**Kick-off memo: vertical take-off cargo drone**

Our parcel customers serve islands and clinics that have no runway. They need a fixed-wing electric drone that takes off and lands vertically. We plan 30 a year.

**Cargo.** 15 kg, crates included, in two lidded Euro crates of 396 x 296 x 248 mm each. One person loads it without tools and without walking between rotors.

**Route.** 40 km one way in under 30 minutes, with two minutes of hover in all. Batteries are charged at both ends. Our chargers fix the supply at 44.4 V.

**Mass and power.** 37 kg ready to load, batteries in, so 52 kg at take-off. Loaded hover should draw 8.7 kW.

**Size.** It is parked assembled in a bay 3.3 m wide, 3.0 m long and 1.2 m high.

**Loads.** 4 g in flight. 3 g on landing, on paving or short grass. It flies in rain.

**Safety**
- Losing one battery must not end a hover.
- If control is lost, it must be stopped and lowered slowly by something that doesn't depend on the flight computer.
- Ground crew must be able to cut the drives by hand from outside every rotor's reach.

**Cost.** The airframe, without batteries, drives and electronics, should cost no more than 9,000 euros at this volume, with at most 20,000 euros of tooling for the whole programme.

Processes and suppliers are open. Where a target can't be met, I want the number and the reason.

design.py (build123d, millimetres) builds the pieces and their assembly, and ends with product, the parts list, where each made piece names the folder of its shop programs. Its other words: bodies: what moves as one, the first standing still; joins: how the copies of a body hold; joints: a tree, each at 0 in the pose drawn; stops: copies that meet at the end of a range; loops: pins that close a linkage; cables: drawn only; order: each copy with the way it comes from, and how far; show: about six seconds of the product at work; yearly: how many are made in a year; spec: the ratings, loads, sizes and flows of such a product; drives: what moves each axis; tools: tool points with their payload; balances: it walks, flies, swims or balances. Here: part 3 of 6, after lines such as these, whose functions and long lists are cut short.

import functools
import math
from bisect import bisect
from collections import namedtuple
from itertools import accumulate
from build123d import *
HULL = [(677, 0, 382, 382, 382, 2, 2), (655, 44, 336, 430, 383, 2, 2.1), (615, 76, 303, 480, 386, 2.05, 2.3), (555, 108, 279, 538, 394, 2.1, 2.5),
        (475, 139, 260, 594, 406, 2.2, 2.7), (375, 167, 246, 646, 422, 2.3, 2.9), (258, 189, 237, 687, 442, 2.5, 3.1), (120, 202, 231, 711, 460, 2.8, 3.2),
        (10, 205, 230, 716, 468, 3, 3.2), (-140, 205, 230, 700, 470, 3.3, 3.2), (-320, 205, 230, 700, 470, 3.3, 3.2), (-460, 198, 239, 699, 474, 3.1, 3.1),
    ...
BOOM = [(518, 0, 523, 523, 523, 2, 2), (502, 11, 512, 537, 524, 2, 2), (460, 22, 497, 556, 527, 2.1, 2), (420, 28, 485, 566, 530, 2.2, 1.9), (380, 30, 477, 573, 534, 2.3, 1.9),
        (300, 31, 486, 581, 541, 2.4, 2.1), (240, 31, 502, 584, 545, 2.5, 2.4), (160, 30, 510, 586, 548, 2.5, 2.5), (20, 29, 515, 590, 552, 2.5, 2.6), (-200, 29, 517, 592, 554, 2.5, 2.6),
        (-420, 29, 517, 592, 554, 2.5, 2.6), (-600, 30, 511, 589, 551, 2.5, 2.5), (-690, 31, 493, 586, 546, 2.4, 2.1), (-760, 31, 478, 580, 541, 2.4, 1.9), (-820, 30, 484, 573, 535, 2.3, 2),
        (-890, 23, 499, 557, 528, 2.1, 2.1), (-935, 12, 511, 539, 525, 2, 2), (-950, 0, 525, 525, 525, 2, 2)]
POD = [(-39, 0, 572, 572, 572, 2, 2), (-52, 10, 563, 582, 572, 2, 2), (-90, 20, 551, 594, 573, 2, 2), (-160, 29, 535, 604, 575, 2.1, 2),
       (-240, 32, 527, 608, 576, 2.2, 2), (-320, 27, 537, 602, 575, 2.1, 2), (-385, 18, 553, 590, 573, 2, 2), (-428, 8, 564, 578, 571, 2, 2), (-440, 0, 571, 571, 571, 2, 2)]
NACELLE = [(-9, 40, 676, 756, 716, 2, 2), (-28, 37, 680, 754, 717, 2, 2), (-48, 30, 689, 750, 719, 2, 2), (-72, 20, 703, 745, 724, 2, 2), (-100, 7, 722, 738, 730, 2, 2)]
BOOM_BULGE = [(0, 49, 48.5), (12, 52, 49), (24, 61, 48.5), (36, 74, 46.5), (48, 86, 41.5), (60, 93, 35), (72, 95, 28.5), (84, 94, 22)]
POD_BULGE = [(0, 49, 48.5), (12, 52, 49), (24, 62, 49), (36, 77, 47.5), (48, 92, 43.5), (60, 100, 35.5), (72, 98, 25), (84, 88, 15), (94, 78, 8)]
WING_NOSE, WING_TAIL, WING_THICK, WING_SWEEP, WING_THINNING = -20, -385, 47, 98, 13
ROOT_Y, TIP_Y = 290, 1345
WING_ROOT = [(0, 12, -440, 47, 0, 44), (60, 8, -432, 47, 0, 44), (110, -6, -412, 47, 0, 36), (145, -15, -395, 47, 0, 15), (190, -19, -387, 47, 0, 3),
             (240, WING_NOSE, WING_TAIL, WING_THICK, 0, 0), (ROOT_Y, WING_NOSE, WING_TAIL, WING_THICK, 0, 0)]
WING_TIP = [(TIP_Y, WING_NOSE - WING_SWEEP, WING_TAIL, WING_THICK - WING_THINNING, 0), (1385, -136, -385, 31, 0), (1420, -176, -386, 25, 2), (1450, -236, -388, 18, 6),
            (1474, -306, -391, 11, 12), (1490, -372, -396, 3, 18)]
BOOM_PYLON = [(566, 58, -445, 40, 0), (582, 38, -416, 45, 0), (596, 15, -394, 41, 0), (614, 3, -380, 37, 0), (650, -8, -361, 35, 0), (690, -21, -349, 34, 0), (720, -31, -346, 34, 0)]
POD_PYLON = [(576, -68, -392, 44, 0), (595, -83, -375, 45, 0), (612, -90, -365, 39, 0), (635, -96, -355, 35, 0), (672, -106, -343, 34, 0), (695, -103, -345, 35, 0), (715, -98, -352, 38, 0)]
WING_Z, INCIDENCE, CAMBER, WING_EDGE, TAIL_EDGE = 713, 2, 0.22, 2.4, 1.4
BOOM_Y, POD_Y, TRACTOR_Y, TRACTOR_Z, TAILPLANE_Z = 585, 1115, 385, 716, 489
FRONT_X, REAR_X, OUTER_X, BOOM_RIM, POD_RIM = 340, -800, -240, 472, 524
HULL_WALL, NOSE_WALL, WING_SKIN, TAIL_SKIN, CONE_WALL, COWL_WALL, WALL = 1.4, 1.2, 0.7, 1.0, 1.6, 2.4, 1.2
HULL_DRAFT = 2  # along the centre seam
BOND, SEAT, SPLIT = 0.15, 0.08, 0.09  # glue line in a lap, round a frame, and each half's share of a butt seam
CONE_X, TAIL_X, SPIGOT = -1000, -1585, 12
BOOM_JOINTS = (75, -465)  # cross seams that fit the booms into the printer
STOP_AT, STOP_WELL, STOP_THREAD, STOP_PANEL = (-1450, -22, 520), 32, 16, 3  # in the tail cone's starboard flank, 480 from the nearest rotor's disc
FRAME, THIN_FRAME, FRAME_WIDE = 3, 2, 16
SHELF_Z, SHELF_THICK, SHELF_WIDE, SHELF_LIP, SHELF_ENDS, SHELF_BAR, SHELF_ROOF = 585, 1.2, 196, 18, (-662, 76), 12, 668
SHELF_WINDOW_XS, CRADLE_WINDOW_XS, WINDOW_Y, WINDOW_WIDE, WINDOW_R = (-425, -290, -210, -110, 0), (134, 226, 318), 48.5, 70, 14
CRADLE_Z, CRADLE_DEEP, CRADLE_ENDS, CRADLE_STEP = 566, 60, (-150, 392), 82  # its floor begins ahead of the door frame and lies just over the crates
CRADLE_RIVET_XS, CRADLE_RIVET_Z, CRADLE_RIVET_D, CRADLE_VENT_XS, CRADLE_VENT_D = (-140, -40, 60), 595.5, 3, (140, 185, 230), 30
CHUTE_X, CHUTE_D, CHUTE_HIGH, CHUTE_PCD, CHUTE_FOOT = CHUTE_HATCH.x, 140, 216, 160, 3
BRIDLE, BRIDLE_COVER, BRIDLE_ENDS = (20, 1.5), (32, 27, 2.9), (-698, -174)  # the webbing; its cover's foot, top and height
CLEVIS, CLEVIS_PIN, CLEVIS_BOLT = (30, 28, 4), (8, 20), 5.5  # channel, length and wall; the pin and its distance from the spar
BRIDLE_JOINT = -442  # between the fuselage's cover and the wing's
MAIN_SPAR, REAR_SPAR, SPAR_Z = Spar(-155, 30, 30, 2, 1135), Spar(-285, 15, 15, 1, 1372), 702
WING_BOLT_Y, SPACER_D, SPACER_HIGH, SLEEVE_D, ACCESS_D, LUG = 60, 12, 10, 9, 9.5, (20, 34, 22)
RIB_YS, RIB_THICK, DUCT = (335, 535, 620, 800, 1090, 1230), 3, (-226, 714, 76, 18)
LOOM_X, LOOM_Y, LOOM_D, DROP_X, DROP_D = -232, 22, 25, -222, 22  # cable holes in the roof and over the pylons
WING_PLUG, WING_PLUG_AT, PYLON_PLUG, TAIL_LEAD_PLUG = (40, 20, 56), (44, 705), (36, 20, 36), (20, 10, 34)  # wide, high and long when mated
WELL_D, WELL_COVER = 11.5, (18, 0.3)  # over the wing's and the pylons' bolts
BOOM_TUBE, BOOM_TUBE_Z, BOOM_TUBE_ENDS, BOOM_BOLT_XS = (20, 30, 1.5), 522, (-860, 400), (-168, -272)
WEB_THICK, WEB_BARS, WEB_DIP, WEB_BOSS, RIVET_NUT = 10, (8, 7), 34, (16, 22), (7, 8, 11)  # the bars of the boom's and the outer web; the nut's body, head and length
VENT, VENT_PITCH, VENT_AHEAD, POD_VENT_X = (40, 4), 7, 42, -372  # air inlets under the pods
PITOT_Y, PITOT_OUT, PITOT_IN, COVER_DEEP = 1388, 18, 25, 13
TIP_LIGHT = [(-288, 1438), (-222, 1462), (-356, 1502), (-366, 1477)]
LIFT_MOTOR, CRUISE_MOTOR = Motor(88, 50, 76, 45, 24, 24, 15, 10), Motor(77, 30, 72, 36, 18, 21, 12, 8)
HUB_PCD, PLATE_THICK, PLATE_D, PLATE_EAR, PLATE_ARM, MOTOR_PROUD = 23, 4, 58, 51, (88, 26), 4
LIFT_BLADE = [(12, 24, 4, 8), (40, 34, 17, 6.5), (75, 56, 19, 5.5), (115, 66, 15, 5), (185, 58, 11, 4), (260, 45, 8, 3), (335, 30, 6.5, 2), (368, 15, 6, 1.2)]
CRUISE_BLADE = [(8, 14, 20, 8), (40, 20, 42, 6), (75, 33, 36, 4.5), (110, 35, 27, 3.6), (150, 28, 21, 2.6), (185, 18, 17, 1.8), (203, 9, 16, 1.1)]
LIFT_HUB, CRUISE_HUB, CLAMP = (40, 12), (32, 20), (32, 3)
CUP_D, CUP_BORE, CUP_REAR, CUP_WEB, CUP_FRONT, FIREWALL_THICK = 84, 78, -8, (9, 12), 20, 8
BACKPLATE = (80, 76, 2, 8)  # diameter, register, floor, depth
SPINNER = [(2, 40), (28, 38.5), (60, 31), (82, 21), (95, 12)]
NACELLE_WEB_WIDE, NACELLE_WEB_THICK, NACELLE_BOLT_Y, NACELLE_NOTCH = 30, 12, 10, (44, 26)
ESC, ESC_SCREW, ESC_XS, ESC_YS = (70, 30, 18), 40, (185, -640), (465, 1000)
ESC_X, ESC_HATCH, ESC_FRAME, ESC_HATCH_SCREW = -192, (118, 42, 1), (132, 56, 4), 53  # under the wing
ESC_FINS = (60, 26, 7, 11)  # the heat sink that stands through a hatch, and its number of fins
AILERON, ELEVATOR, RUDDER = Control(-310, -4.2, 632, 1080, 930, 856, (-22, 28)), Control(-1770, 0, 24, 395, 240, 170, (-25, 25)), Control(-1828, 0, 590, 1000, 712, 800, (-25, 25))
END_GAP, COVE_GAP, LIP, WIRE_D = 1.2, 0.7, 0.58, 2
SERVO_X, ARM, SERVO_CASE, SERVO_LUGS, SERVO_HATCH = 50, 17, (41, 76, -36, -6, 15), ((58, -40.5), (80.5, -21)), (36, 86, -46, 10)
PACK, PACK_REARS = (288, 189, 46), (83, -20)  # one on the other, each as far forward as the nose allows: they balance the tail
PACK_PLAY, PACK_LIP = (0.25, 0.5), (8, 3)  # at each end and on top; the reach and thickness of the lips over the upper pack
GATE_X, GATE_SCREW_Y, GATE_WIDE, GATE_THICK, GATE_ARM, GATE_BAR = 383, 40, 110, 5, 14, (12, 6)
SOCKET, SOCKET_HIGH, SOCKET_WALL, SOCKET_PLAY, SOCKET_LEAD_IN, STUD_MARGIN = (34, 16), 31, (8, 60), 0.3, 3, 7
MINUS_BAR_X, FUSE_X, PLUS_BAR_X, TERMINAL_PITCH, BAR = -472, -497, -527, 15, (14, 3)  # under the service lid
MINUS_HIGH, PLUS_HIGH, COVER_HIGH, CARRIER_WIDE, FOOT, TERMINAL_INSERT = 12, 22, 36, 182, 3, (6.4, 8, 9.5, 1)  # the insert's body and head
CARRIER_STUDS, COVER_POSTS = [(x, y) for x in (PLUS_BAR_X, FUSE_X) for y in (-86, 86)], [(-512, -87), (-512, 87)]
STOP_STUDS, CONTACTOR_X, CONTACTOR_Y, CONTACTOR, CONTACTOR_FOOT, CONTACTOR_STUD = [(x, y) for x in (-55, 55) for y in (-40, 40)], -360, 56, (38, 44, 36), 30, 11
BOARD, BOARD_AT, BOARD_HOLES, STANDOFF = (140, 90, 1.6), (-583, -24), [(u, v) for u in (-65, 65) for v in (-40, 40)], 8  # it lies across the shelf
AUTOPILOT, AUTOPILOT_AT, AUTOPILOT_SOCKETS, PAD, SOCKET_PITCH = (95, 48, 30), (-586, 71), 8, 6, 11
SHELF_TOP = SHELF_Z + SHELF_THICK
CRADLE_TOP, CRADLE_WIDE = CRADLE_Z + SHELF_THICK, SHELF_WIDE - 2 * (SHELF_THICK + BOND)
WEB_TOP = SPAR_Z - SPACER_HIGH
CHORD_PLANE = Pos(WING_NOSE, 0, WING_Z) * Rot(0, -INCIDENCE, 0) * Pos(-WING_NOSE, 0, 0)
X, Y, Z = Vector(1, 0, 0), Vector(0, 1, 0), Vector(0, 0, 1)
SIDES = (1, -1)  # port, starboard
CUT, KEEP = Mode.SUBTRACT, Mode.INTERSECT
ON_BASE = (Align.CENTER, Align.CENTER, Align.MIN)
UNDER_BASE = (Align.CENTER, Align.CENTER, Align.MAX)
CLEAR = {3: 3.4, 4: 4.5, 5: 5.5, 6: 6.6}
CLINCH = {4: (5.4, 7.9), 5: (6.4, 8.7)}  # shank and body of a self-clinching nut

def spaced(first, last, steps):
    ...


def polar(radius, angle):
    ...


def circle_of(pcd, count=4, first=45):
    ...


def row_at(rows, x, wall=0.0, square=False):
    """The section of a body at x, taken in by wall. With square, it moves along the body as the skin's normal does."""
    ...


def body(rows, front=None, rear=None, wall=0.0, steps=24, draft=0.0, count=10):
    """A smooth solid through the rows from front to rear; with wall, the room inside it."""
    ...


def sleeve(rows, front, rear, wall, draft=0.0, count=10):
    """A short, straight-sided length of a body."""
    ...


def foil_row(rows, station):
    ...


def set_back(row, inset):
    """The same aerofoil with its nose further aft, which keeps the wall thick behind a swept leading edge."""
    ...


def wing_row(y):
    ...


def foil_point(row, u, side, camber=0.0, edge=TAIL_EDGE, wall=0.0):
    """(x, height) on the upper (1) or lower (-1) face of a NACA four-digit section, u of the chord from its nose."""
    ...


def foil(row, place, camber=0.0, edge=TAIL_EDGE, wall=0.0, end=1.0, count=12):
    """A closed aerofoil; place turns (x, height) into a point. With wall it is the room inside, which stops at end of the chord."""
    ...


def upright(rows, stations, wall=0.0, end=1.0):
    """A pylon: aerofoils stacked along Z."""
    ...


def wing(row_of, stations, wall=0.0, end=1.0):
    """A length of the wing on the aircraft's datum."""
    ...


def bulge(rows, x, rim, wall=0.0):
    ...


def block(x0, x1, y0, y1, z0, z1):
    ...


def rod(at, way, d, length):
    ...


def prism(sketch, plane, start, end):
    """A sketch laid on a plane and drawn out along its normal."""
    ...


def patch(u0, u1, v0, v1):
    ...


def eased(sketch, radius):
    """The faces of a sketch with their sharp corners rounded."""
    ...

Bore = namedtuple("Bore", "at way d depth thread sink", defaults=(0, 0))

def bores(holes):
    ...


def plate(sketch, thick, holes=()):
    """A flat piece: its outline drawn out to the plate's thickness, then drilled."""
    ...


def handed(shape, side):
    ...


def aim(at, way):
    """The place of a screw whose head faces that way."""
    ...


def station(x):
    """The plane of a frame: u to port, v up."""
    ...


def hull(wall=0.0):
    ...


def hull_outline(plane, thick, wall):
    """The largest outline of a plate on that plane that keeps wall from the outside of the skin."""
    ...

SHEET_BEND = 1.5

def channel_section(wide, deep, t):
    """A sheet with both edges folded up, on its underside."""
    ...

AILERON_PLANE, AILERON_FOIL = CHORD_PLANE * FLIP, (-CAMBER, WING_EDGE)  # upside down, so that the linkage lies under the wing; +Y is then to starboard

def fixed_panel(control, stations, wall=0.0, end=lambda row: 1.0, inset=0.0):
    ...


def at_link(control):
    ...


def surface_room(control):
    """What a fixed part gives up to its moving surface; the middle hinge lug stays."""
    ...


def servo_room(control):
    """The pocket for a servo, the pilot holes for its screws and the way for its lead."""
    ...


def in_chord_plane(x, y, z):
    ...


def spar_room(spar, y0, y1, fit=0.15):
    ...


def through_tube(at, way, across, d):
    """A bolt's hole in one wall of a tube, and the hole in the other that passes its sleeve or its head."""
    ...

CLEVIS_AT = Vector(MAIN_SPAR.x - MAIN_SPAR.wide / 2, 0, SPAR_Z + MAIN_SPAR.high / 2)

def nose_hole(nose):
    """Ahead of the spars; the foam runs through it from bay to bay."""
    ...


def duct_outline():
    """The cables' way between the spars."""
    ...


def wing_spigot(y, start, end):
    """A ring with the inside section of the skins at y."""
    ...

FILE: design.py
@functools.cache
def port_wing_root():
    row, pin = functools.partial(foil_row, WING_ROOT), CLEVIS_AT.X - CLEVIS_PIN[1]
    with BuildPart() as part:
        add(wing(row, spaced(SPLIT, ROOT_Y, 16)))
        with BuildPart(mode=CUT):
            add(wing(row, spaced(2.5, ROOT_Y - 2.5, 16), WALL, 0.98))
            add([block(-500, 50, 150, 152, 600, 800), *(rod((spar.x, WING_BOLT_Y, SPAR_Z + spar.high), Z, WELL_D + 3, 30) for spar in (MAIN_SPAR, REAR_SPAR))], mode=CUT)
        add(wing_spigot(ROOT_Y + SPIGOT, ROOT_Y - 1, ROOT_Y + SPIGOT))
        add(hull(-0.3), mode=CUT)
        add([spar_room(spar, -1, ROOT_Y + 1) for spar in (MAIN_SPAR, REAR_SPAR)] + prism(duct_outline() + nose_hole(WING_NOSE), Plane.XZ, -ROOT_Y - 1, 1), mode=CUT)
        add([rod((spar.x, WING_BOLT_Y, SPAR_Z), Z, WELL_D, 60) for spar in (MAIN_SPAR, REAR_SPAR)], mode=CUT)  # the wing bolts
        add([block(pin - 14, CLEVIS_AT.X, -1, 4, SPAR_Z - 1, SPAR_Z + MAIN_SPAR.high + 1), block(pin - 24, pin + 8, -1, BRIDLE[0] / 2 + 1, CLEVIS_AT.Z + 8, 760)], mode=CUT)  # the bridle
    return part.part


def make_wing_root(side):
    return handed(port_wing_root(), side)


def wing_top(x, y):
    """The height of the wing's upper face."""
    row, at = foil_row(WING_ROOT, abs(y)) if abs(y) < ROOT_Y else wing_row(abs(y)), x
    for _ in range(3):
        u, h = foil_point(row, min((at - row[0]) / (row[1] - row[0]), 1), 1, CAMBER, WING_EDGE)
        point = (CHORD_PLANE * Pos(u, y, h)).position
        at += x - point.X
    return point.Z


def on_wing(x, y):
    """The place of what is stuck on the wing's upper face."""
    z = wing_top(x, y)
    return aim((x, y, z + 0.02), Vector(wing_top(x - 1, y) - wing_top(x + 1, y), wing_top(x, y - 1) - wing_top(x, y + 1), 2))


def spine(x):
    """The height of the aircraft's back on its centre line."""
    return max(row_at(HULL, x)[3], wing_top(x, 0) if x > WING_ROOT[0][2] else 0)

def make_bridle_cover(on_fuselage):
    """Lies over the bridle, outside all frames and lids, on a tape that peels at 20 N; the front one is closed ahead of the pin."""
    (foot, top, high), (wide, thick) = BRIDLE_COVER, BRIDLE
    rear, front = (BRIDLE_ENDS[0], BRIDLE_JOINT - 0.3) if on_fuselage else (BRIDLE_JOINT + 2.5, BRIDLE_ENDS[1])
    fall = foot / 2 * math.tan(math.radians(HULL_DRAFT)) * on_fuselage
    section = lambda x, half: Wire.make_polygon([(x, s * y, spine(x) + BOND + z) for s in SIDES for y, z in half[::s]])
    outer, groove = [(foot / 2, -fall), (top / 2, high), (1, high)], [(wide / 2 + 0.5, -2), (wide / 2 + 0.5, thick + 0.2)]
    with BuildPart() as part:
        add(Solid.make_loft([section(x, [(1, 0), *outer]) for x in spaced(rear, front, 12)], ruled=True))
        add(Solid.make_loft([section(x, groove) for x in (spaced(rear + 2, front + 2, 12) if on_fuselage else spaced(rear - 0.2, front - 8, 12))], ruled=True), mode=CUT)
    return part.part


def make_loom_saddle():
    """On the roof under the wing root: it lines the loom's hole, keeps water from it, and carries the wing's socket."""
    (wide, _, long), (y, z) = WING_PLUG, WING_PLUG_AT
    with BuildPart() as part:
        with BuildSketch(station(-LOOM_D / 2 - 2)):
            add(patch(LOOM_Y - LOOM_D / 2 - 2, y + long / 2 - 4, 680, z))
            add(hull_outline(station(LOOM_X), 0, -BOND), mode=CUT)
        extrude(amount=LOOM_D + 4)
        add([rod((0, LOOM_Y, 680), Z, LOOM_D - 1, 30), block(-LOOM_D / 2, LOOM_D / 2, LOOM_Y + LOOM_D / 2 + 2, y + long / 2 - 6, 699.6, z)], mode=CUT)
    return part.part


@functools.cache
def port_wing_core():
    """Fills the wing between skins, ribs and spars, so that the skins can't buckle; waxed formers keep the cables' ways and the bays open."""
    start, end, gap, spar = ROOT_Y + SPIGOT + 1, TIP_Y - SPIGOT - 1, 0.1, MAIN_SPAR.x - MAIN_SPAR.wide / 2
    across = lambda y0, y1, x0=-500, x1=50, z0=680, z1=760: block(x0, x1, y0, y1, z0, z1)
    with BuildPart() as part:
        add(wing(wing_row, spaced(start, end, 3), WING_SKIN + BOND, 0.9))
        for y in RIB_YS:
            with BuildPart(mode=CUT):
                add(across(y - gap, y + RIB_THICK + gap))
                add(prism(offset(nose_hole(round(wing_row(y + RIB_THICK)[0])), -gap, mode=Mode.PRIVATE), Plane.XZ, -y - 5, -y + 2), mode=CUT)
        add([spar_room(MAIN_SPAR, 0, MAIN_SPAR.reach + gap), spar_room(REAR_SPAR, 0, TIP_Y)] + prism(duct_outline(), Plane.XZ, -TIP_Y, 0), mode=CUT)
        add([across(y - 95, y + 88, ESC_X - 42, ESC_X + ESC_FRAME[1] / 2 + 1, z1=DUCT[1] + 10) for y in ESC_YS], mode=CUT)
        add([across(AILERON.start - 9, AILERON.end + 9, x1=REAR_SPAR.x), across(AILERON.link - 50, AILERON.link + 50, x1=DUCT[0] + 20)], mode=CUT)
        add([across(TRACTOR_Y - 24, TRACTOR_Y + 24, spar + 1), across(TRACTOR_Y, RIB_YS[1] - 3, spar + 1, spar + 62, SPAR_Z + 23), across(RIB_YS[1] - 40, RIB_YS[1] - 3, ESC_X - 8, spar + 2, DUCT[1])], mode=CUT)
        for y in (BOOM_Y, POD_Y):
            add([across(y - 22, y + 12, DROP_X - 22, DROP_X + 22, z1=DUCT[1]), *(rod((s.x, y, 680), Z, SPACER_D + 1, 80) for s in (MAIN_SPAR, REAR_SPAR))], mode=CUT)
    return part.part


def make_wing_core(side):
    return handed(port_wing_core(), side)


TIP_STATIONS = [TIP_Y, 1366, 1386, 1404, 1420, 1434, 1446, 1457, 1467, 1476, 1484, 1490]


@functools.cache
def tip_body():
    return wing(functools.partial(foil_row, WING_TIP), TIP_STATIONS)


def tip_light_room(less=0.0):
    with BuildSketch() as sketch:
        Polygon(*TIP_LIGHT, align=None)
        if less:
            offset(amount=-less, kind=Kind.INTERSECTION)
    return prism(sketch.sketch, Plane.XY, 680, 760)


def tip_lamp_place():
    """On the wall behind the lens, facing out."""
    a, b = Vector(*TIP_LIGHT[0]), Vector(*TIP_LIGHT[3])
    at = a + (b - a) * 0.22
    return Plane((at.X, at.Y, 712), x_dir=b - a, z_dir=(b - a).cross(Z))


def pitot_at():
    nose, _, _, rise = foil_row(WING_TIP, PITOT_Y)
    return (CHORD_PLANE * Pos(nose, PITOT_Y, rise)).position


@functools.cache
def port_wing_tip():
    lamp = tip_lamp_place()
    with BuildPart() as part:
        add(tip_body())
        with BuildPart(mode=CUT):
            add(wing(lambda y: set_back(foil_row(WING_TIP, y), 3), [TIP_Y + 2.5, *TIP_STATIONS[1:5], 1430], 1.3, 0.85))
            add([block(pitot_at().X - 20, 0, PITOT_Y - 6, PITOT_Y + 6, 600, 800), block(-400, -250, REAR_SPAR.reach - 6, REAR_SPAR.reach - 4, 600, 800)], mode=CUT)
        add(wing_spigot(TIP_Y, TIP_Y - SPIGOT, TIP_Y + 1))
        add(tip_light_room(), mode=CUT)
        add([spar_room(REAR_SPAR, TIP_Y - 1, REAR_SPAR.reach + 1), rod(pitot_at() + X * 5, -X, 6.2, 30), rod(lamp.origin + lamp.z_dir, -lamp.z_dir, 4, 26),
             *prism(duct_outline(), Plane.XZ, -TIP_Y - 4, -TIP_Y + 1)], mode=CUT)
    return part.part


def make_wing_tip(side):
    return handed(port_wing_tip(), side)


@functools.cache
def port_tip_lens():
    with BuildPart() as part:
        add(tip_body())
        add(tip_light_room(BOND), mode=KEEP)
        add(tip_lamp_place() * block(-7.5, 7.5, -2.4, 2.4, -1, 2.9), mode=CUT)
    return part.part


def make_tip_lens(side):
    return handed(port_tip_lens(), side)


@functools.cache
def aileron_bay():
    c, (x0, x1, y0, y1) = AILERON, SERVO_HATCH
    spar = in_chord_plane(REAR_SPAR.x, 0, SPAR_Z)
    with BuildPart() as part:
        add([block(c.hinge, spar.X - REAR_SPAR.wide / 2, c.start - 6, c.end + 6, -30, 30), at_link(c) * block(0, x1 + 1.5, y0 - 1.5, y1 + 1.5, -30, -1),
             *(block(WING_TAIL, c.hinge, a, b, -30, 30) for a, b in ((c.start - 6, c.start), (c.end, c.end + 6))),
             block(c.hinge - 5, c.hinge + 1, c.lug - 3, c.lug + 3, -30, 30)])
        add(fixed_panel(c, spaced(c.start - 10, c.end + 10, 3), WING_SKIN + BOND, lambda row: 0.95), mode=KEEP)
        add(surface_room(c), mode=CUT)
        add([*servo_room(c), at_link(c) * block(x0, x1, y0, y1, -40, -10)], mode=CUT)
        add([AILERON_PLANE.inverse() * Pos(0, 0, REAR_SPAR.high - 40) * spar_room(REAR_SPAR._replace(high=40), -TIP_Y, 0, BOND), rod((c.hinge, c.start - 10, c.rise), Y, WIRE_D + 0.1, c.end - c.start + 20)], mode=CUT)
    return part.part


def make_aileron_bay(side):
    return handed(aileron_bay(), side)


def controller_seat(y):
    """The plane of a controller's hatch, on the inside of the lower skin; its X runs along the span."""
    def inside(u, v):
        row = wing_row(abs(y + v))
        x, h = foil_point(row, (ESC_X + u - row[0]) / (row[1] - row[0]), -1, CAMBER, WING_EDGE, WING_SKIN)
        return (CHORD_PLANE * Pos(x, y + v, h)).position

    long, wide, _ = ESC_FRAME
    rear, front, span = inside(-wide / 2, 0), inside(wide / 2, 0), inside(0, long / 2) - inside(0, -long / 2)
    return Plane((rear + front) / 2 + Z * SEAT, x_dir=span, z_dir=(front - rear).cross(span)).location


def make_controller_frame():
    with BuildSketch() as sketch:
        RectangleRounded(*ESC_FRAME[:2], 10)
        RectangleRounded(2 * ESC_SCREW + 14, ESC[1] + 4, 5, mode=CUT)
        with Locations((-ESC_HATCH_SCREW, 0), (ESC_HATCH_SCREW, 0)):
            Circle(2, mode=CUT)
    return plate(sketch.sketch, ESC_FRAME[2])


def make_controller_hatch():
    """Flush in the lower skin; it carries a controller and lets its fins through into the air."""
    with BuildSketch() as sketch:
        RectangleRounded(ESC_HATCH[0] - 1, ESC_HATCH[1] - 1, 5.5)
        RectangleRounded(ESC_FINS[0] + 1, ESC_FINS[1] + 1, 0.5, mode=CUT)
        for half, d in ((ESC_HATCH_SCREW, CLEAR[3]), (ESC_SCREW, 3)):
            with Locations((-half, 0), (half, 0)):
                Circle(d / 2, mode=CUT)
    return plate(sketch.sketch, ESC_HATCH[2])


def under_wing(y):
    """All that lies above the wing's lower face at y, with a little room."""
    with BuildPart() as room:
        add(wing(lambda _: wing_row(y), (-40, 40), -0.6))
        add(CHORD_PLANE * block(-500, 50, -40, 40, 0, 80))
    return room.part


# ================================================================ booms and pods
def ear_notch(x, rim):
    """The motor plate's ears go up through these notches, and so does the key for its screws."""
    with BuildSketch() as sketch:
        with Locations((x, 0)):
            SlotOverall(2 * PLATE_EAR + 13, 13)
    return prism(sketch.sketch, Plane.XY, rim - 2, rim + LIFT_MOTOR.high)


def boom_bulkhead(x):
    return block(x - 1, x + 1, -40, 40, 480, 600)


def vents(x, count, top):
    """Air inlets in a pod's underside. The motor's bell draws the air over the controller and through the windings."""
    with BuildSketch() as sketch:
        with Locations((x, 0)):
            with GridLocations(0, VENT_PITCH, 1, count):
                SlotOverall(*VENT)
    return prism(sketch.sketch, Plane.XY, 480, top)


def boom_ways(x0, x1):
    """The tube's way through the bulkheads, and the cables' above it."""
    w, h, _ = BOOM_TUBE
    return [block(x0, x1, -w / 2 - 0.15, w / 2 + 0.15, BOOM_TUBE_Z - 0.15, BOOM_TUBE_Z + h + 0.15), block(x0, x1, -15, 15, BOOM_TUBE_Z + h + 3, BOOM_TUBE_Z + h + 21)]


POD_SCREW_XS, POD_SCREW_Z = (BOOM_JOINTS[0] + 40, BOOM_JOINTS[1] - 40), BOOM_TUBE_Z - 3


def make_boom_pod(front):
    """Slides over the tube onto the pylon's spigot, and is held by one screw from below."""
    motor, joint = (FRONT_X, BOOM_JOINTS[0]) if front else (REAR_X, BOOM_JOINTS[1])
    way = 1 if front else -1
    ends = lambda past: (None, joint + SPLIT - past) if front else (joint - SPLIT + past, None)
    bulkhead, screw = motor - way * 104, Vector(POD_SCREW_XS[not front], 0, POD_SCREW_Z)
    with BuildPart() as part:
        add([body(BOOM, *ends(0), steps=22), bulge(BOOM_BULGE, motor, BOOM_RIM)])
        with BuildPart(mode=CUT):
            add([body(BOOM, *ends(1), wall=WALL, steps=22), bulge(BOOM_BULGE, motor, BOOM_RIM, WALL)])
            add([boom_bulkhead(bulkhead), rod(screw + Z * 3, -Z, 11, 30)], mode=CUT)
        add(boom_ways(bulkhead - 2, bulkhead + 2) + ear_notch(motor, BOOM_RIM) + [rod(screw, -Z, 6.4, 30), rod(screw, Z, 3.2, 4)], mode=CUT)
        add(vents(ESC_XS[not front] - way * VENT_AHEAD, 5, BOOM_TUBE_Z) + [rod((bulkhead - 2, s * 20, BOOM_TUBE_Z + 20), X, 13, 4) for s in SIDES], mode=CUT)
    return part.part


WEB_ENDS = (REAR_SPAR.x - 8, MAIN_SPAR.x + 8)


def pylon_guides(levels):
    """Ribs across a pylon, slotted for its web and open for the cables."""
    return [block(-420, -60, -30, 30, z, z + 1.5) for z in levels], [block(WEB_ENDS[0] - 6, WEB_ENDS[1] + 0.2, -WEB_THICK / 2 - 0.15, WEB_THICK / 2 + 0.15, levels[0] - 1, 720),
                                                                     block(DROP_X - 20, DROP_X + 50, -10.5, 10.5, levels[0] - 1, 720)]


def make_boom_middle():
    front, rear = BOOM_JOINTS
    ribs, slots = pylon_guides((630, 680))
    stations = spaced(BOOM_PYLON[0][0], BOOM_PYLON[-1][0], 16)
    with BuildPart() as part:
        add([body(BOOM, front - SPLIT, rear + SPLIT, steps=6), upright(BOOM_PYLON, stations),
             sleeve(BOOM, front + SPIGOT, front - 1, WALL + BOND), sleeve(BOOM, rear + 1, rear - SPIGOT, WALL + BOND)])
        with BuildPart(mode=CUT):
            add([body(BOOM, front - 2.5, rear + 2.5, wall=WALL, steps=6), upright(BOOM_PYLON, [stations[0] + 2, *stations[1:-1], stations[-1] + 1], WALL, 0.94)])
            add(ribs, mode=CUT)
        add([sleeve(BOOM, front + SPIGOT + 1, front, 2 * WALL + BOND), sleeve(BOOM, rear, rear - SPIGOT - 1, 2 * WALL + BOND)], mode=CUT)
        add(boom_ways(front - 4, front + 1) + boom_ways(rear - 1, rear + 4) + slots + [rod((x, 0, 500), Z, 10.5, BOOM_TUBE_Z - 500) for x in BOOM_BOLT_XS], mode=CUT)
        add(under_wing(BOOM_Y), mode=CUT)
    return part.part


def make_outer_pod():
    ribs, slots = pylon_guides((630, 680))
    stations = spaced(POD_PYLON[0][0], POD_PYLON[-1][0], 16)
    with BuildPart() as part:
        add([body(POD, steps=18), upright(POD_PYLON, stations)])
        add(bulge(POD_BULGE, OUTER_X, POD_RIM))
        with BuildPart(mode=CUT):
            add([body(POD, wall=WALL, steps=18), upright(POD_PYLON, [stations[0] + 2, *stations[1:-1], stations[-1] + 1], WALL, 0.94)])
            add(bulge(POD_BULGE, OUTER_X, POD_RIM, WALL))
            add(ribs, mode=CUT)
        add(slots + ear_notch(OUTER_X, POD_RIM) + vents(POD_VENT_X, 3, POD[0][4] - 4), mode=CUT)
        add(under_wing(POD_Y), mode=CUT)
    return part.part


def motor_face(rim):
    return rim - MOTOR_PROUD + LIFT_MOTOR.high


def web_foot(outer):
    return motor_face(POD_RIM) + PLATE_THICK if outer else BOOM_TUBE_Z + BOOM_TUBE[1]


def web_bolts(outer):
    return [OUTER_X + s * PLATE_EAR for s in SIDES] if outer else BOOM_BOLT_XS


def web_holes(outer):
    return [*(Bore((spar.x, WEB_TOP, WEB_THICK / 2), -Y, 5, 17, 13) for spar in (MAIN_SPAR, REAR_SPAR)), *(Bore((x, web_foot(outer), WEB_THICK / 2), Y, 5, 18, 14) for x in web_bolts(outer))]


def make_web(outer):
    """A pylon's truss in side view; the socket for the wing's leads stands in the dip of its top."""
    (rear, front), low, top, b, (wide, deep) = WEB_ENDS, web_foot(outer), WEB_TOP, WEB_BARS[outer], WEB_BOSS
    (aft, fore), dip = sorted(web_bolts(outer)), WEB_TOP - WEB_DIP
    rear -= 5 * outer
    lower = [(rear + b, low + deep + 12), (aft + wide / 2, low + deep), (aft + wide / 2 + 4, low + b), (fore - deep + 10 * outer, low + b), (rear + b, dip - 2 * b)]
    upper = [(front - b, dip - b), (rear + b + 6, dip - b), (fore - deep - 2 + 8 * outer, low + deep), (front - b - 18 * outer, low + deep), (front - b, low + 46 - 3 * outer)]
    with BuildSketch() as sketch:
        Polygon((rear, low), (front - 34 * outer, low), (front, low + 40), (front, top), (front - wide, top), (front - wide - 10, dip), (WEB_ENDS[0] + wide + 10, dip), (WEB_ENDS[0] + wide, top), (rear, top), align=None)
        add([face for window in (lower, upper) for face in eased(Face(Wire.make_polygon(window)), 3)], mode=CUT)
    return plate(sketch.sketch, WEB_THICK, web_holes(outer))


def boom_tube_holes():
    top = BOOM_TUBE_Z + BOOM_TUBE[1]
    return [*(hole for x in BOOM_BOLT_XS for hole in through_tube((x, 0, top), -Z, BOOM_TUBE[1], 5)), *(Bore((x + s * ESC_SCREW, 0, top), -Z, 2.3, 4) for x in ESC_XS for s in SIDES),
            *(Bore((x + s * PLATE_EAR, 0, BOOM_TUBE_Z), Z, RIVET_NUT[0], 4, 0, RIVET_NUT[1]) for x in (FRONT_X, REAR_X) for s in SIDES), *(Bore((x, 0, BOOM_TUBE_Z), Z, 2.3, 4) for x in POD_SCREW_XS)]


def make_boom_tube():
    w, h, wall = BOOM_TUBE
    with BuildPart() as part:
        with BuildSketch(station(BOOM_TUBE_ENDS[0])):
            with Locations((0, BOOM_TUBE_Z + h / 2)):
                Rectangle(w, h)
                Rectangle(w - 2 * wall, h - 2 * wall, mode=CUT)
        extrude(amount=BOOM_TUBE_ENDS[1] - BOOM_TUBE_ENDS[0])
        add(bores(boom_tube_holes()), mode=CUT)
    return part.part


def make_rivet_nut():
    """Its head is sunk flush in the tube's wall, and its collar is upset behind it."""
    (body_d, head, long), wall = RIVET_NUT, BOOM_TUBE[2]
    r = body_d / 2
    with BuildPart() as part:
        with BuildSketch(Plane.XZ):
            Polygon((2.5, 0), (head / 2, 0), (r, head / 2 - r), (r, wall), (r + 1, wall), (r + 1, wall + 1.2), (r, wall + 1.2), (r, long), (2.5, long), align=None)
        revolve()
    return part.part


# ================================================================ drives
# A motor stands on its mounting face, z = 0, with the bell toward +Z.
def motor_core(motor):
    """Where the laminations begin and end, their root and tip radii."""
    return 0.3 * motor.high, 0.72 * motor.high, 0.33 * motor.d, motor.d / 2 - 4.5


def bearing_levels(motor):
    return 3, motor.high - 14


def make_stator(motor):
    low, high, root, tip = motor_core(motor)
    with BuildPart() as part:
        Cylinder(motor.base_d / 2, 0.16 * motor.high + 2, align=ON_BASE)
        with PolarLocations(motor.base_d / 2 - 9, 4):
            Box(9, 20, motor.high, mode=CUT)  # cooling windows
        Cylinder(motor.bearing / 2 + 2.5, motor.high - 9, align=ON_BASE)
        with BuildSketch(Plane.XY.offset(low)):
            Circle(root)
            with PolarLocations((root + tip) / 2 - 1, motor.slots):
                Rectangle(tip - root + 1.8, 3.6)
            with PolarLocations((root + motor.bearing / 2) / 2 - 0.5, 6):
                Circle((root - motor.bearing / 2) / 2 - 3.5, mode=CUT)
        extrude(amount=high - low)
        Cylinder(motor.bearing / 2, motor.high, align=ON_BASE, mode=CUT)
        add([rod((x, y, 0), Z, 4, 6.5) for x, y in circle_of(motor.base_pcd)], mode=CUT)
    return part.part


def make_winding(motor):
    low, high, root, tip = motor_core(motor)
    with BuildPart() as part:
        with Locations((0, 0, low - 1.8)):
            Cylinder(tip - 1, high - low + 3.6, align=ON_BASE)
            Cylinder(root + 0.05, high - low + 3.6, align=ON_BASE, mode=CUT)
        with Locations((0, 0, low)):
            with PolarLocations((root + tip) / 2, motor.slots):
                Box(tip - root + 4, 3.7, high - low, align=ON_BASE, mode=CUT)
    return part.part


def make_motor_bearing(motor):
    with BuildPart() as part:
        Cylinder(motor.bearing / 2, 5, align=ON_BASE)
        Cylinder(motor.shaft / 2 + 0.02, 5, align=ON_BASE, mode=CUT)
    return part.part


def make_bell(motor):
    low, high, _, tip = motor_core(motor)
    r, top, shaft = motor.d / 2, motor.high, motor.shaft / 2
    with BuildPart() as part:
        with BuildSketch(Plane.XZ):
            Polygon((0, 1.5), (shaft + 1.5, 1.5), (shaft + 1.5, 2.9), (shaft, 2.9), (shaft, top - 8.9), (shaft + 1.5, top - 8.9), (shaft + 1.5, top - 8), (16, top - 8), (20, top - 3), (r - 2, top - 3),
                    (r - 2, low - 1), (r, low - 1), (r, top - 1.5), (r - 1.5, top), (motor.spigot / 2, top), (motor.spigot / 2, top + 5), (0, top + 5), align=None)
        revolve()
        with Locations((0, 0, low)):
            with PolarLocations((tip + 0.5 + r - 1.5) / 2, motor.slots + 4):
                Box(r - 2 - tip, 7, high - low, align=ON_BASE)  # magnets
        with Locations((0, 0, top)):
            with PolarLocations(r - 14, 6):
                Cylinder(7, 8, mode=CUT)
        add([rod((x, y, top), -Z, 3, 7) for x, y in circle_of(HUB_PCD)], mode=CUT)
    return part.part


def make_propeller(rows, hub, level, pivot, spigot, turn, pull):
    """Two blades on a hub that stands on z = 0. It turns about +Z if turn is 1, and pulls toward +Z if pull is 1."""
    def blade_section(r):
        chord, pitch, thick = foil_row(rows, r)
        cos, sin = polar(1, pitch)
        place = lambda u, h: Vector(r, turn * (u * cos - h * sin), level + pull * (u * sin + h * cos))
        return foil((pivot * chord, (pivot - 1) * chord, thick, 0), place, 0.3, 0.5, count=6)

    blade = Solid.make_loft([blade_section(r) for r in spaced(rows[0][0], rows[-1][0], 13)])
    with BuildPart() as part:
        Cylinder(hub[0] / 2, hub[1], align=ON_BASE)
        with PolarLocations(0, 2):
            add(blade)
        add([rod((0, 0, -1), Z, spigot + 0.05, hub[1] + 2), *(rod((x, y, -1), Z, CLEAR[3], hub[1] + 2) for x, y in circle_of(HUB_PCD))], mode=CUT)
    return part.part


def make_lift_rotor(turn):
    return make_propeller(LIFT_BLADE, LIFT_HUB, 6.5, 0.25, LIFT_MOTOR.spigot, turn, -1)


def make_tractor(turn):
    return make_propeller(CRUISE_BLADE, CRUISE_HUB, 13.5, 0.45, CRUISE_MOTOR.spigot, turn, 1)


def make_clamp():
    with BuildSketch() as sketch:
        Circle(CLAMP[0] / 2)
        Circle(4, mode=CUT)
        with Locations(circle_of(HUB_PCD)):
            Circle(CLEAR[3] / 2, mode=CUT)
    return plate(sketch.sketch, CLAMP[1])


def make_motor_plate():
    with BuildSketch() as sketch:
        Circle(PLATE_D / 2)
        RectangleRounded(*PLATE_ARM, 3)
        SlotOverall(2 * PLATE_EAR + 12, 12)
        fillet(sketch.vertices().filter_by(lambda v: abs(v.X) < PLATE_D / 2 and abs(v.Y) > 1), 5)
        Circle(7, mode=CUT)
        with Locations(circle_of(LIFT_MOTOR.base_pcd)):
            Circle(CLEAR[4] / 2, mode=CUT)
        with Locations((PLATE_EAR, 0), (-PLATE_EAR, 0)):
            Circle(CLEAR[5] / 2, mode=CUT)
    return plate(sketch.sketch, PLATE_THICK)


def make_esc(in_wing):
    """The booms' have their fins on top; the wing's have them on the mounting face, along the airflow."""
    long, wide, high, count = ESC_FINS
    with BuildPart() as part:
        Box(*ESC, align=ON_BASE)
        if in_wing:
            with GridLocations((long - 1.5) / (count - 1), 0, count, 1):
                Box(1.5, wide, high, align=UNDER_BASE)
        else:
            with Locations([(0, y, ESC[2]) for y in (-9, -3, 3, 9)]):
                Box(ESC[0] - 10, 3, 8, mode=CUT)
        Box(2 * ESC_SCREW + 10, 12, 2, align=ON_BASE)
        add([rod((s * ESC_SCREW, 0, 0), Z, 3.2, 2) for s in SIDES], mode=CUT)
    return part.part


# ---------------------------------------------------------------- nacelles
NACELLE_WEB_ENDS = (MAIN_SPAR.x + MAIN_SPAR.wide / 2, CUP_REAR)
NACELLE_WEB_HOLES = [*(Bore((x, s * NACELLE_BOLT_Y, NACELLE_WEB_THICK / 2), X * way, 5, 17, 13) for x, way in zip(NACELLE_WEB_ENDS, SIDES) for s in SIDES),
                     *(Bore((sum(NACELLE_WEB_ENDS) / 2 + u, 0, NACELLE_WEB_THICK), -Z, 22, NACELLE_WEB_THICK + 2) for u in spaced(-37.5, 37.5, 3))]
LEAD_R, GROMMET_R, GROMMET_D = 27, 25, 18
CUP_SCREW_Z = FIREWALL_THICK / 2
CUP_DEEP, WEB_FRONT, WEB_REAR = CUP_FRONT - CUP_REAR, CUP_WEB[1] - CUP_REAR, CUP_WEB[0] - CUP_REAR
radial = lambda r, angle, z: (Vector(*polar(r, angle), z), Vector(*polar(1, angle), 0))
CUP_HOLES = [*(Bore((x, y, WEB_FRONT), -Z, CLEAR[4], 5) for x, y in circle_of(CRUISE_MOTOR.base_pcd)), *(Bore((x, y, WEB_FRONT), -Z, 10, 5) for x, y in circle_of(2 * LEAD_R, first=0)),
             *(Bore(at, -out, CLEAR[3], 5, 0, 6.8) for a in (45, 135, 225, 315) for at, out in [radial(CUP_D / 2, a, CUP_SCREW_Z)])]
FIREWALL_HOLES = [*(Bore((s * NACELLE_BOLT_Y, 0, FIREWALL_THICK), -Z, CLEAR[5], 11) for s in SIDES), *(Bore((x, y, FIREWALL_THICK), -Z, GROMMET_D, 11) for x, y in circle_of(2 * GROMMET_R, first=0)),
                  *(Bore(at, -out, 3, 11, 9) for a in (45, 135, 225, 315) for at, out in [radial(CUP_BORE / 2 - 0.03, a, CUP_SCREW_Z)])]
SPINNER_SCREW_Z = 5.2
BACKPLATE_HOLES = [*(Bore((x, y, BACKPLATE[2]), -Z, CLEAR[3], 4) for x, y in circle_of(HUB_PCD)), *(Bore((x, y, BACKPLATE[2]), -Z, 12, 4) for x, y in circle_of(49, 6, 0)),
                   *(Bore(at, -out, 3, 6.5, 6.5) for a in (90, 270) for at, out in [radial(BACKPLATE[1] / 2, a, SPINNER_SCREW_Z)])]


def make_nacelle_web():
    with BuildPart() as part:
        add(block(*NACELLE_WEB_ENDS, -NACELLE_WEB_WIDE / 2, NACELLE_WEB_WIDE / 2, 0, NACELLE_WEB_THICK))
        add(bores(NACELLE_WEB_HOLES), mode=CUT)
    return part.part


def make_firewall():
    with BuildPart() as part:
        Cylinder(CUP_BORE / 2 - 0.03, FIREWALL_THICK, align=ON_BASE)
        chamfer(part.edges().filter_by(GeomType.CIRCLE), 0.5)
        add(bores(FIREWALL_HOLES), mode=CUT)
    return part.part


def make_motor_cup():
    with BuildPart() as part:
        Cylinder(CUP_D / 2, CUP_DEEP, align=ON_BASE)
        chamfer(part.edges().filter_by(GeomType.CIRCLE), 0.5)
        add([rod((0, 0, 0), Z, CUP_BORE, WEB_REAR), rod((0, 0, WEB_FRONT), Z, CUP_BORE + 2, CUP_DEEP), rod((0, 0, 0), Z, 22, CUP_DEEP)], mode=CUT)
        add(bores(CUP_HOLES), mode=CUT)
    return part.part


def make_backplate():
    d, register, floor, deep = BACKPLATE
    with BuildPart() as part:
        Cylinder(d / 2, floor, align=ON_BASE)
        Cylinder(register / 2, deep, align=ON_BASE)
        chamfer(part.edges().group_by(Axis.Z)[-1], 0.5)
        add([rod((0, 0, floor), Z, register - 8, deep), rod((0, 0, 0), Z, CRUISE_MOTOR.spigot + 0.03, deep)], mode=CUT)
        add(bores(BACKPLATE_HOLES), mode=CUT)
    return part.part


def make_spinner(turn):
    floor, deep = BACKPLATE[2:]
    with BuildPart() as part:
        with BuildSketch(Plane.XZ):
            with BuildLine():
                outer = Spline(*[(r, z) for z, r in SPINNER])
                inner = Spline((BACKPLATE[1] / 2 + 0.15, deep + 1), *[(r - 1.5, z) for z, r in SPINNER[1:]])
                Polyline(outer @ 0, (BACKPLATE[1] / 2 + 0.15, floor), inner @ 0)
                Line(outer @ 1, inner @ 1)
            make_face()
        revolve()
        with BuildSketch(Plane.YZ):
            Polygon(*[(turn * u, v) for u, v in [(-12, 0), (11, 0), (11, 26), (2, 27), (-12, 15)][::turn]], align=None)
        slot = extrude(amount=60, mode=Mode.PRIVATE)
        with PolarLocations(0, 2):
            add(slot, mode=CUT)
        add([rod(at, -out, 3.2, 6) for a in (90, 270) for at, out in [radial(BACKPLATE[0] / 2 + 1, a, SPINNER_SCREW_Z)]], mode=CUT)
    return part.part


def make_nacelle():
    with BuildPart() as part:
        add(body(NACELLE, NACELLE[0][0], NACELLE[-1][0], steps=5))
        add(body(NACELLE, NACELLE[0][0] + 1, NACELLE[-1][0] + 24, wall=COWL_WALL, steps=5), mode=CUT)
        add(wing(lambda y: wing_row(TRACTOR_Y - 40), (-60, 60), -BOND), mode=CUT)
    return part.part


# ================================================================ electrics
STANDOFFS = [(BOARD_AT[0] - v, BOARD_AT[1] + u) for u, v in BOARD_HOLES]
CONTACTOR_FEET = [(CONTACTOR_X, s * CONTACTOR_Y + t * CONTACTOR_FOOT) for s in SIDES for t in SIDES]
PACK_ZS, PACKS_TOP = (CRADLE_TOP, CRADLE_TOP + PACK[2]), CRADLE_TOP + 2 * PACK[2]
GATE_FACES, GATE_BAR_Z = [x + PACK[0] + PACK_PLAY[0] for x in PACK_REARS], PACK_ZS[1] + PACK_PLAY[1]
SOCKET_SEATS = [(x - SOCKET_WALL[0], z + SOCKET_HIGH) for x, z in zip(PACK_REARS, PACK_ZS)]


@functools.cache
def shelf_openings():
    with BuildSketch() as sketch:
        with Locations([(x, s * WINDOW_Y) for x in SHELF_WINDOW_XS for s in SIDES]):
            RectangleRounded(70, WINDOW_WIDE, WINDOW_R)
        with Locations(BOARD_AT):
            RectangleRounded(60, 104, WINDOW_R)
        for spots, d in ((STANDOFFS, 4.2), (CARRIER_STUDS + STOP_STUDS, 3), (CONTACTOR_FEET, 4)):
            with Locations(spots):
                Circle(d / 2)
    return sketch.sketch

def cradle_rivet_holes(floor):
    """In side view, over the underside of a floor at that height."""
    with BuildSketch() as sketch:
        with Locations([(x, CRADLE_RIVET_Z - floor) for x in CRADLE_RIVET_XS]):
            Circle(CRADLE_RIVET_D / 2 + 0.1)
    return sketch.sketch


def sheet_channel(ends, wide, deep, openings, side_cuts):
    with BuildPart() as part:
        add(prism(channel_section(wide, deep, SHELF_THICK), station(ends[0]), 0, ends[1] - ends[0]))
        extrude(openings, SHELF_THICK, mode=CUT)
        add(prism(side_cuts, Plane.XZ, -wide, wide), mode=CUT)
    return part.part


def make_shelf():
    return sheet_channel(SHELF_ENDS, SHELF_WIDE, SHELF_LIP, shelf_openings(), cradle_rivet_holes(SHELF_Z))


def cradle_openings():
    with BuildSketch() as sketch:
        with Locations([(x, s * WINDOW_Y) for x in CRADLE_WINDOW_XS for s in SIDES]):
            RectangleRounded(80, WINDOW_WIDE, WINDOW_R)
        with Locations([(GATE_X, s * GATE_SCREW_Y) for s in SIDES]):
            Circle(CLINCH[4][0] / 2)
        add(patch(CRADLE_ENDS[0], CRADLE_STEP, -CRADLE_WIDE / 2, CRADLE_WIDE / 2))
    return sketch.sketch


def cradle_side_cuts():
    """In side view, over the floor's underside. What is left of each side has a tail for the shelf's lip and a hook for the gate's bar."""
    (rear, front), tail, lip = CRADLE_ENDS, SHELF_TOP + SHEET_BEND - CRADLE_Z, SHELF_Z + SHELF_LIP - CRADLE_Z
    throat, hook, low, high = GATE_FACES[1] - 0.5, GATE_FACES[1] + GATE_BAR[0], GATE_BAR_Z - 0.3 - CRADLE_Z, GATE_BAR_Z + GATE_BAR[1] + 0.3 - CRADLE_Z
    with BuildSketch() as sketch:
        add(patch(rear, front, 0, CRADLE_DEEP))
        with BuildSketch(mode=CUT) as side:
            Polygon((rear, tail), (CRADLE_STEP, tail), (CRADLE_STEP, 0), (front, 0), (front, SHELF_LIP), (hook, low), (throat, low), (throat, high), (hook, high), (hook, CRADLE_DEEP),
                    (PACK_REARS[1], CRADLE_DEEP), (rear, lip), align=None)
            fillet(side.vertices().sort_by_distance((CRADLE_STEP, tail, 0))[0], 4)
            with Locations([(x, CRADLE_DEEP / 2) for x in CRADLE_VENT_XS]):
                Circle(CRADLE_VENT_D / 2, mode=CUT)
        add(cradle_rivet_holes(CRADLE_Z))
    return sketch.sketch


def make_pack_cradle():
    """It carries both packs ahead of the door frame; its sides lead each to within 1 of its socket."""
    return sheet_channel(CRADLE_ENDS, CRADLE_WIDE, CRADLE_DEEP, cradle_openings(), cradle_side_cuts())


def pack_lip(face, way):
    """In side view, from its root to its tip: a lip with a lead-in, which reaches that way over the upper pack."""
    (reach, thick), z = PACK_LIP, PACKS_TOP + PACK_PLAY[1]
    return [(face, z), (face + way * reach / 2, z), (face + way * reach, z + thick / 2), (face + way * reach, z + thick)]


def make_pack_gate():
    """A wall ahead of the lower pack, and two arms that reach over it to the upper one. The ends of their bar go under the cradle's hooks."""
    (lower, upper), toe, w, back = GATE_FACES, CRADLE_ENDS[1], GATE_WIDE / 2, GATE_BAR_Z + GATE_ARM
    lip = pack_lip(upper, -1)
    with BuildPart() as part:
        with BuildSketch(Plane.XZ.offset(-w), Plane.XZ.offset(w - GATE_THICK)):
            Polygon((lower, CRADLE_TOP), (toe, CRADLE_TOP), (lower + GATE_ARM, GATE_BAR_Z + GATE_ARM / 2), (lower, back), (upper + GATE_ARM, back), (upper + GATE_THICK, lip[-1][1]), *lip[::-1],
                    (upper, GATE_BAR_Z), (lower, GATE_BAR_Z), align=None)
        extrude(amount=GATE_THICK)
        add([block(lower, toe, -w, w, CRADLE_TOP, CRADLE_TOP + GATE_THICK), block(lower, lower + 4, -w, w, CRADLE_TOP, CRADLE_TOP + 22),
             block(upper, upper + GATE_BAR[0], -SHELF_WIDE / 2, SHELF_WIDE / 2, GATE_BAR_Z, GATE_BAR_Z + GATE_BAR[1])])
        add([rod((GATE_X, s * GATE_SCREW_Y, CRADLE_TOP), Z, CLEAR[4], GATE_THICK) for s in SIDES], mode=CUT)
    return part.part


def make_pack():
    """From its rear face, where a funnel takes the socket's nose. Its twelve cells lie in three stacks of four."""
    with BuildPart() as part:
        Box(*PACK, align=(Align.MIN, Align.CENTER, Align.MIN))
        fillet(part.edges().filter_by(Axis.X), 4)
        for x, play in ((0, SOCKET_PLAY + SOCKET_LEAD_IN), (SOCKET_LEAD_IN, SOCKET_PLAY), (10, SOCKET_PLAY)):
            with BuildSketch(Plane((x, 0, SOCKET_HIGH), x_dir=Y, z_dir=X)):
                Rectangle(SOCKET[0] + 2 * play, SOCKET[1] + 2 * play)
        loft(ruled=True, mode=CUT)
    return part.part


def make_pack_grip():
    with BuildPart() as part:
        add(block(PACK[0], PACK[0] + 22, -30, 30, 30, 44))
        fillet(part.edges().filter_by(Axis.Z).group_by(Axis.X)[-1], 8)
        add(block(PACK[0], PACK[0] + 15, -22, 22, 30, 44), mode=CUT)
    return part.part


def make_pack_socket():
    """Z points into the pack from the rear of the pack stop's wall."""
    with BuildPart() as part:
        with Locations((0, 0, -14)):
            Box(*SOCKET, 31, align=ON_BASE)
        Box(SOCKET[0] + 22, SOCKET[1], 3, align=UNDER_BASE)
        add([rod((s * (SOCKET[0] / 2 + 6), 0, 0), -Z, 2.4, 3) for s in SIDES], mode=CUT)
    return part.part


def make_pack_stop():
    """Two stepped ribs, and between them a wall behind each pack that carries its socket."""
    (lower, upper), w, ledge = (x - PACK_PLAY[0] for x in PACK_REARS), SOCKET_WALL[1] / 2, PACK_ZS[1] - PACK_PLAY[1]
    (heel, edge), lip = (v - STUD_MARGIN for v in STOP_STUDS[0]), pack_lip(upper, 1)
    with BuildPart() as part:
        with BuildSketch(Plane.XZ.offset(w), Plane.XZ.offset(-w - FOOT)):
            Polygon((heel, SHELF_TOP), (lower, SHELF_TOP), (lower, ledge), (upper, ledge), *lip, (SOCKET_SEATS[1][0], lip[-1][1]), (heel, SHELF_TOP + FOOT), align=None)
        extrude(amount=FOOT)
        add([block(heel, lower, -s * w, s * edge, SHELF_TOP, SHELF_TOP + FOOT) for s in SIDES])
        for (x, z), face, top in zip(SOCKET_SEATS, (lower, upper), ([(lower, ledge)], lip)):
            foot = max(z - SOCKET[1], SHELF_TOP)
            with BuildSketch(Plane.XZ):
                Polygon((x, foot), (face, foot), *top, (x, top[-1][1]), align=None)
            extrude(amount=w, both=True)
            with BuildSketch(station(x)):
                with Locations((0, z)):
                    Rectangle(SOCKET[0] + 0.4, SOCKET[1] + 0.4)
                with Locations([(s * (SOCKET[0] / 2 + 6), z) for s in SIDES]):
                    Circle(0.85)
            extrude(amount=SOCKET_WALL[0], mode=CUT)
        add([rod((x, y, SHELF_TOP), Z, CLEAR[3], FOOT) for x, y in STOP_STUDS], mode=CUT)
    return part.part


def terminal_row(x, count):
    return [(x, TERMINAL_PITCH * (k - (count - 1) / 2)) for k in range(count)]


# From the middle outward. Plus: the precharge, a pack, four controllers. Minus: a pack, four controllers, the board.
PLUS_POSTS, MINUS_POSTS = terminal_row(PLUS_BAR_X, 11), terminal_row(MINUS_BAR_X, 12)
FUSE_POSTS = [(FUSE_X, y) for _, y in PLUS_POSTS if y]
PLUS_TOP, MINUS_TOP, FUSE_THICK = SHELF_TOP + PLUS_HIGH + BAR[1], SHELF_TOP + MINUS_HIGH + BAR[1], 1
POSTS = [(x, y, z) for spots, z in ((PLUS_POSTS, PLUS_TOP - BAR[1]), (FUSE_POSTS, PLUS_TOP), (MINUS_POSTS, MINUS_TOP - BAR[1])) for x, y in spots]
COVER_ENDS = (PLUS_BAR_X - 9, MINUS_BAR_X + 9)


def make_power_carrier():
    """Each terminal is clamped between its screw and the head of an insert, so the nylon only holds it in place. A wall parts plus from minus."""
    (d, _, long, head), w, wall = TERMINAL_INSERT, CARRIER_WIDE / 2, (FUSE_X + MINUS_BAR_X) / 2
    with BuildPart() as part:
        add([block(*COVER_ENDS, -w, w, SHELF_TOP, SHELF_TOP + FOOT), block(wall - 0.75, wall + 0.75, -w, w, SHELF_TOP, PLUS_TOP)])
        add(block(PLUS_BAR_X + 8, FUSE_X - 8, 12 - w, w - 12, SHELF_TOP, SHELF_TOP + FOOT), mode=CUT)
        add([rod((x, y, SHELF_TOP), Z, 2 * d, z - head - SHELF_TOP) for x, y, z in POSTS] + [rod((x, y, SHELF_TOP), Z, 7, COVER_HIGH) for x, y in COVER_POSTS])
        add([rod((x, y, z - head), -Z, d, max(long, z - head - SHELF_TOP - 1.2)) for x, y, z in POSTS] + [rod((x, y, SHELF_TOP + COVER_HIGH), -Z, 2.3, 10) for x, y in COVER_POSTS], mode=CUT)
        add([rod((x, y, SHELF_TOP), Z, CLEAR[3], FOOT) for x, y in CARRIER_STUDS], mode=CUT)
    return part.part


def make_fuse_cover():
    """Over bars and fuses; the leads leave at the front."""
    (rear, front), w, top = COVER_ENDS, CARRIER_WIDE / 2 + 1.5, SHELF_TOP + COVER_HIGH
    with BuildPart() as part:
        add(block(rear - 0.2, front, -w, w, top - 16, top + WALL))
        fillet(part.edges().group_by(Axis.Z)[-1], 1)
        add(block(rear + 1, front, WALL - w, w - WALL, top - 16, top), mode=CUT)
        add([rod((x, y, top), Z, 3.2, WALL) for x, y in COVER_POSTS], mode=CUT)
    return part.part


def make_bus_bar(posts):
    with BuildSketch() as sketch:
        RectangleRounded(BAR[0], 2 * posts[-1][1] + BAR[0], 3)
        with Locations([(0, y) for _, y in posts]):
            Circle(CLEAR[5] / 2, mode=CUT)
    return plate(sketch.sketch, BAR[1])


def make_fuse():
    pitch = FUSE_X - PLUS_BAR_X
    with BuildPart() as part:
        Box(pitch + 11, 12, FUSE_THICK, align=ON_BASE)
        with Locations((0, 0, -2.5)):
            Box(14, 12, 8, align=ON_BASE)
        add([rod((s * pitch / 2, 0, 0), Z, CLEAR[5], FUSE_THICK) for s in SIDES], mode=CUT)
    return part.part


def make_terminal(terminal):
    """A crimped ring terminal or lug that lies on z = 0, about its hole; the lead leaves toward +X."""
    hole, wide, thick, barrel, long = terminal
    with BuildPart() as part:
        with BuildSketch():
            Circle(wide / 2)
            add(patch(0, wide / 2 + 4, -barrel / 2 + 0.5, barrel / 2 - 0.5))
            Circle(hole / 2, mode=CUT)
        extrude(amount=thick)
        add(rod((wide / 2 + 2, 0, barrel / 2 + 0.05), X, barrel, long - wide / 2 - 2))
    return part.part


def make_terminal_screw():
    """With its captive spring washer and plain washer, drawn as one ring"""
    with BuildPart() as part:
        Cylinder(5, 2, align=ON_BASE)
        with Locations((0, 0, 2)):
            add(make_screw("ISO7380 M5x12"))
    return part.part


def make_contactor():
    long, wide, high = CONTACTOR
    with BuildPart() as part:
        Box(*CONTACTOR, align=ON_BASE)
        fillet(part.edges().filter_by(Axis.Z), 6)
        Box(14, 2 * CONTACTOR_FOOT + 12, FOOT, align=ON_BASE)
        Box(2, wide, high + 8, align=ON_BASE)  # between the poles
        add([rod((s * CONTACTOR_STUD, 0, high), Z, 6, 12) for s in SIDES])
        add([rod((0, s * CONTACTOR_FOOT, 0), Z, CLEAR[4], FOOT) for s in SIDES], mode=CUT)
    return part.part


def make_board():
    with BuildPart() as part:
        with BuildSketch():
            Rectangle(*BOARD[:2])
            with Locations(BOARD_HOLES):
                Circle(1.6, mode=CUT)
        extrude(amount=BOARD[2])
    return part.part


def make_pad():
    with BuildSketch() as sketch:
        RectangleRounded(AUTOPILOT[0] - 5, AUTOPILOT[1] - 4, 4)
        with Locations((-21, 0), (21, 0)):
            RectangleRounded(28, 22, 4, mode=CUT)
    return plate(sketch.sketch, PAD)


def make_case(long, wide, high, plugs=0):
    """A bought electronics box, with its row of keyed sockets on top."""
    with BuildPart() as part:
        Box(long, wide, high, align=ON_BASE)
        fillet(part.edges().filter_by(Axis.Z), min(4, wide / 4))
        if plugs:
            with Locations((0, 0, high)):
                with GridLocations(SOCKET_PITCH, 0, plugs, 1):
                    Box(7, 14, 8, mode=CUT)
    return part.part


def make_parachute():
    with BuildPart() as part:
        Cylinder(CHUTE_D / 2, CHUTE_HIGH, align=ON_BASE)
        with BuildSketch():
            for angle in (45, 135):
                SlotCenterToCenter(CHUTE_PCD, 14, rotation=angle)
            with Locations(circle_of(CHUTE_PCD)):
                Circle(CLEAR[5] / 2, mode=CUT)
        extrude(amount=CHUTE_FOOT)
        add([rod((0, 0, CHUTE_HIGH), -Z, CHUTE_D - 4, 8.1), rod((0, 0, CHUTE_HIGH - 4.4), -Z, CHUTE_D - 2.6, 2.6)], mode=CUT)
    return part.part


def make_turned(*steps):
    """A round bought part: (diameter, from, to) for each step, and a last size to round its end."""
    with BuildPart() as part:
        add([rod((0, 0, a), Z, d, b - a) for d, a, b in steps[:-1]])
        if steps[-1]:
            fillet(part.edges().group_by(Axis.Z)[-1], steps[-1])
    return part.part


def make_lidar():
    with BuildPart() as part:
        Box(22, 24, 16, align=ON_BASE)
        Box(12, 40, 2, align=ON_BASE)
        Cylinder(9, 20, align=UNDER_BASE)
        add([rod((0, s * 16, 0), Z, 2.4, 2) for s in SIDES], mode=CUT)
    return part.part


def make_pitot_cover():
    """Z along the probe from the cover's mouth; its eye hangs toward -Y."""
    with BuildPart() as part:
        Cylinder(4.5, COVER_DEEP + 2, align=ON_BASE)
        fillet(part.edges().group_by(Axis.Z)[-1], 3)
        add(block(-1.5, 1.5, -10, 0, 2, 9))
        add([rod((0, 0, 0), Z, 5.92, COVER_DEEP), rod((-3, -7, 5.5), X, 3, 6)], mode=CUT)
    return part.part


def make_ring():
    with BuildPart() as part:
        Torus(13, 0.8)
    return part.part


def make_streamer():
    """Hangs from its eyelet."""
    with BuildPart() as part:
        with BuildSketch(Plane.YZ):
            with Locations((0, -37)):
                RectangleRounded(20, 86, 3)
            Circle(2, mode=CUT)
        extrude(amount=0.75, both=True)
    return part.part


def make_stop_button():
    """Z points out of the panel. It is pushed to stop and turned to release; drawn as one piece"""
    return make_turned((STOP_THREAD - 0.6, -30, -10), (STOP_THREAD, -10, 0), (STOP_THREAD + 4, 0, 3), (10, 3, 6), (STOP_WELL - 6, 6, 12), 4)


def make_toggle_switch():
    with BuildPart() as part:
        add([block(-6.5, 6.5, -4, 4, -13, -THIN_FRAME), block(-5, 5, -0.4, 0.4, -18, -13), rod((0, 0, -3), Z, 6, 9), rod((0, 0, 5), Z, 3, 10)])
    return part.part


# ================================================================ standard parts
HEX_KEY = {3: 2.5, 4: 3, 5: 4, 6: 5}
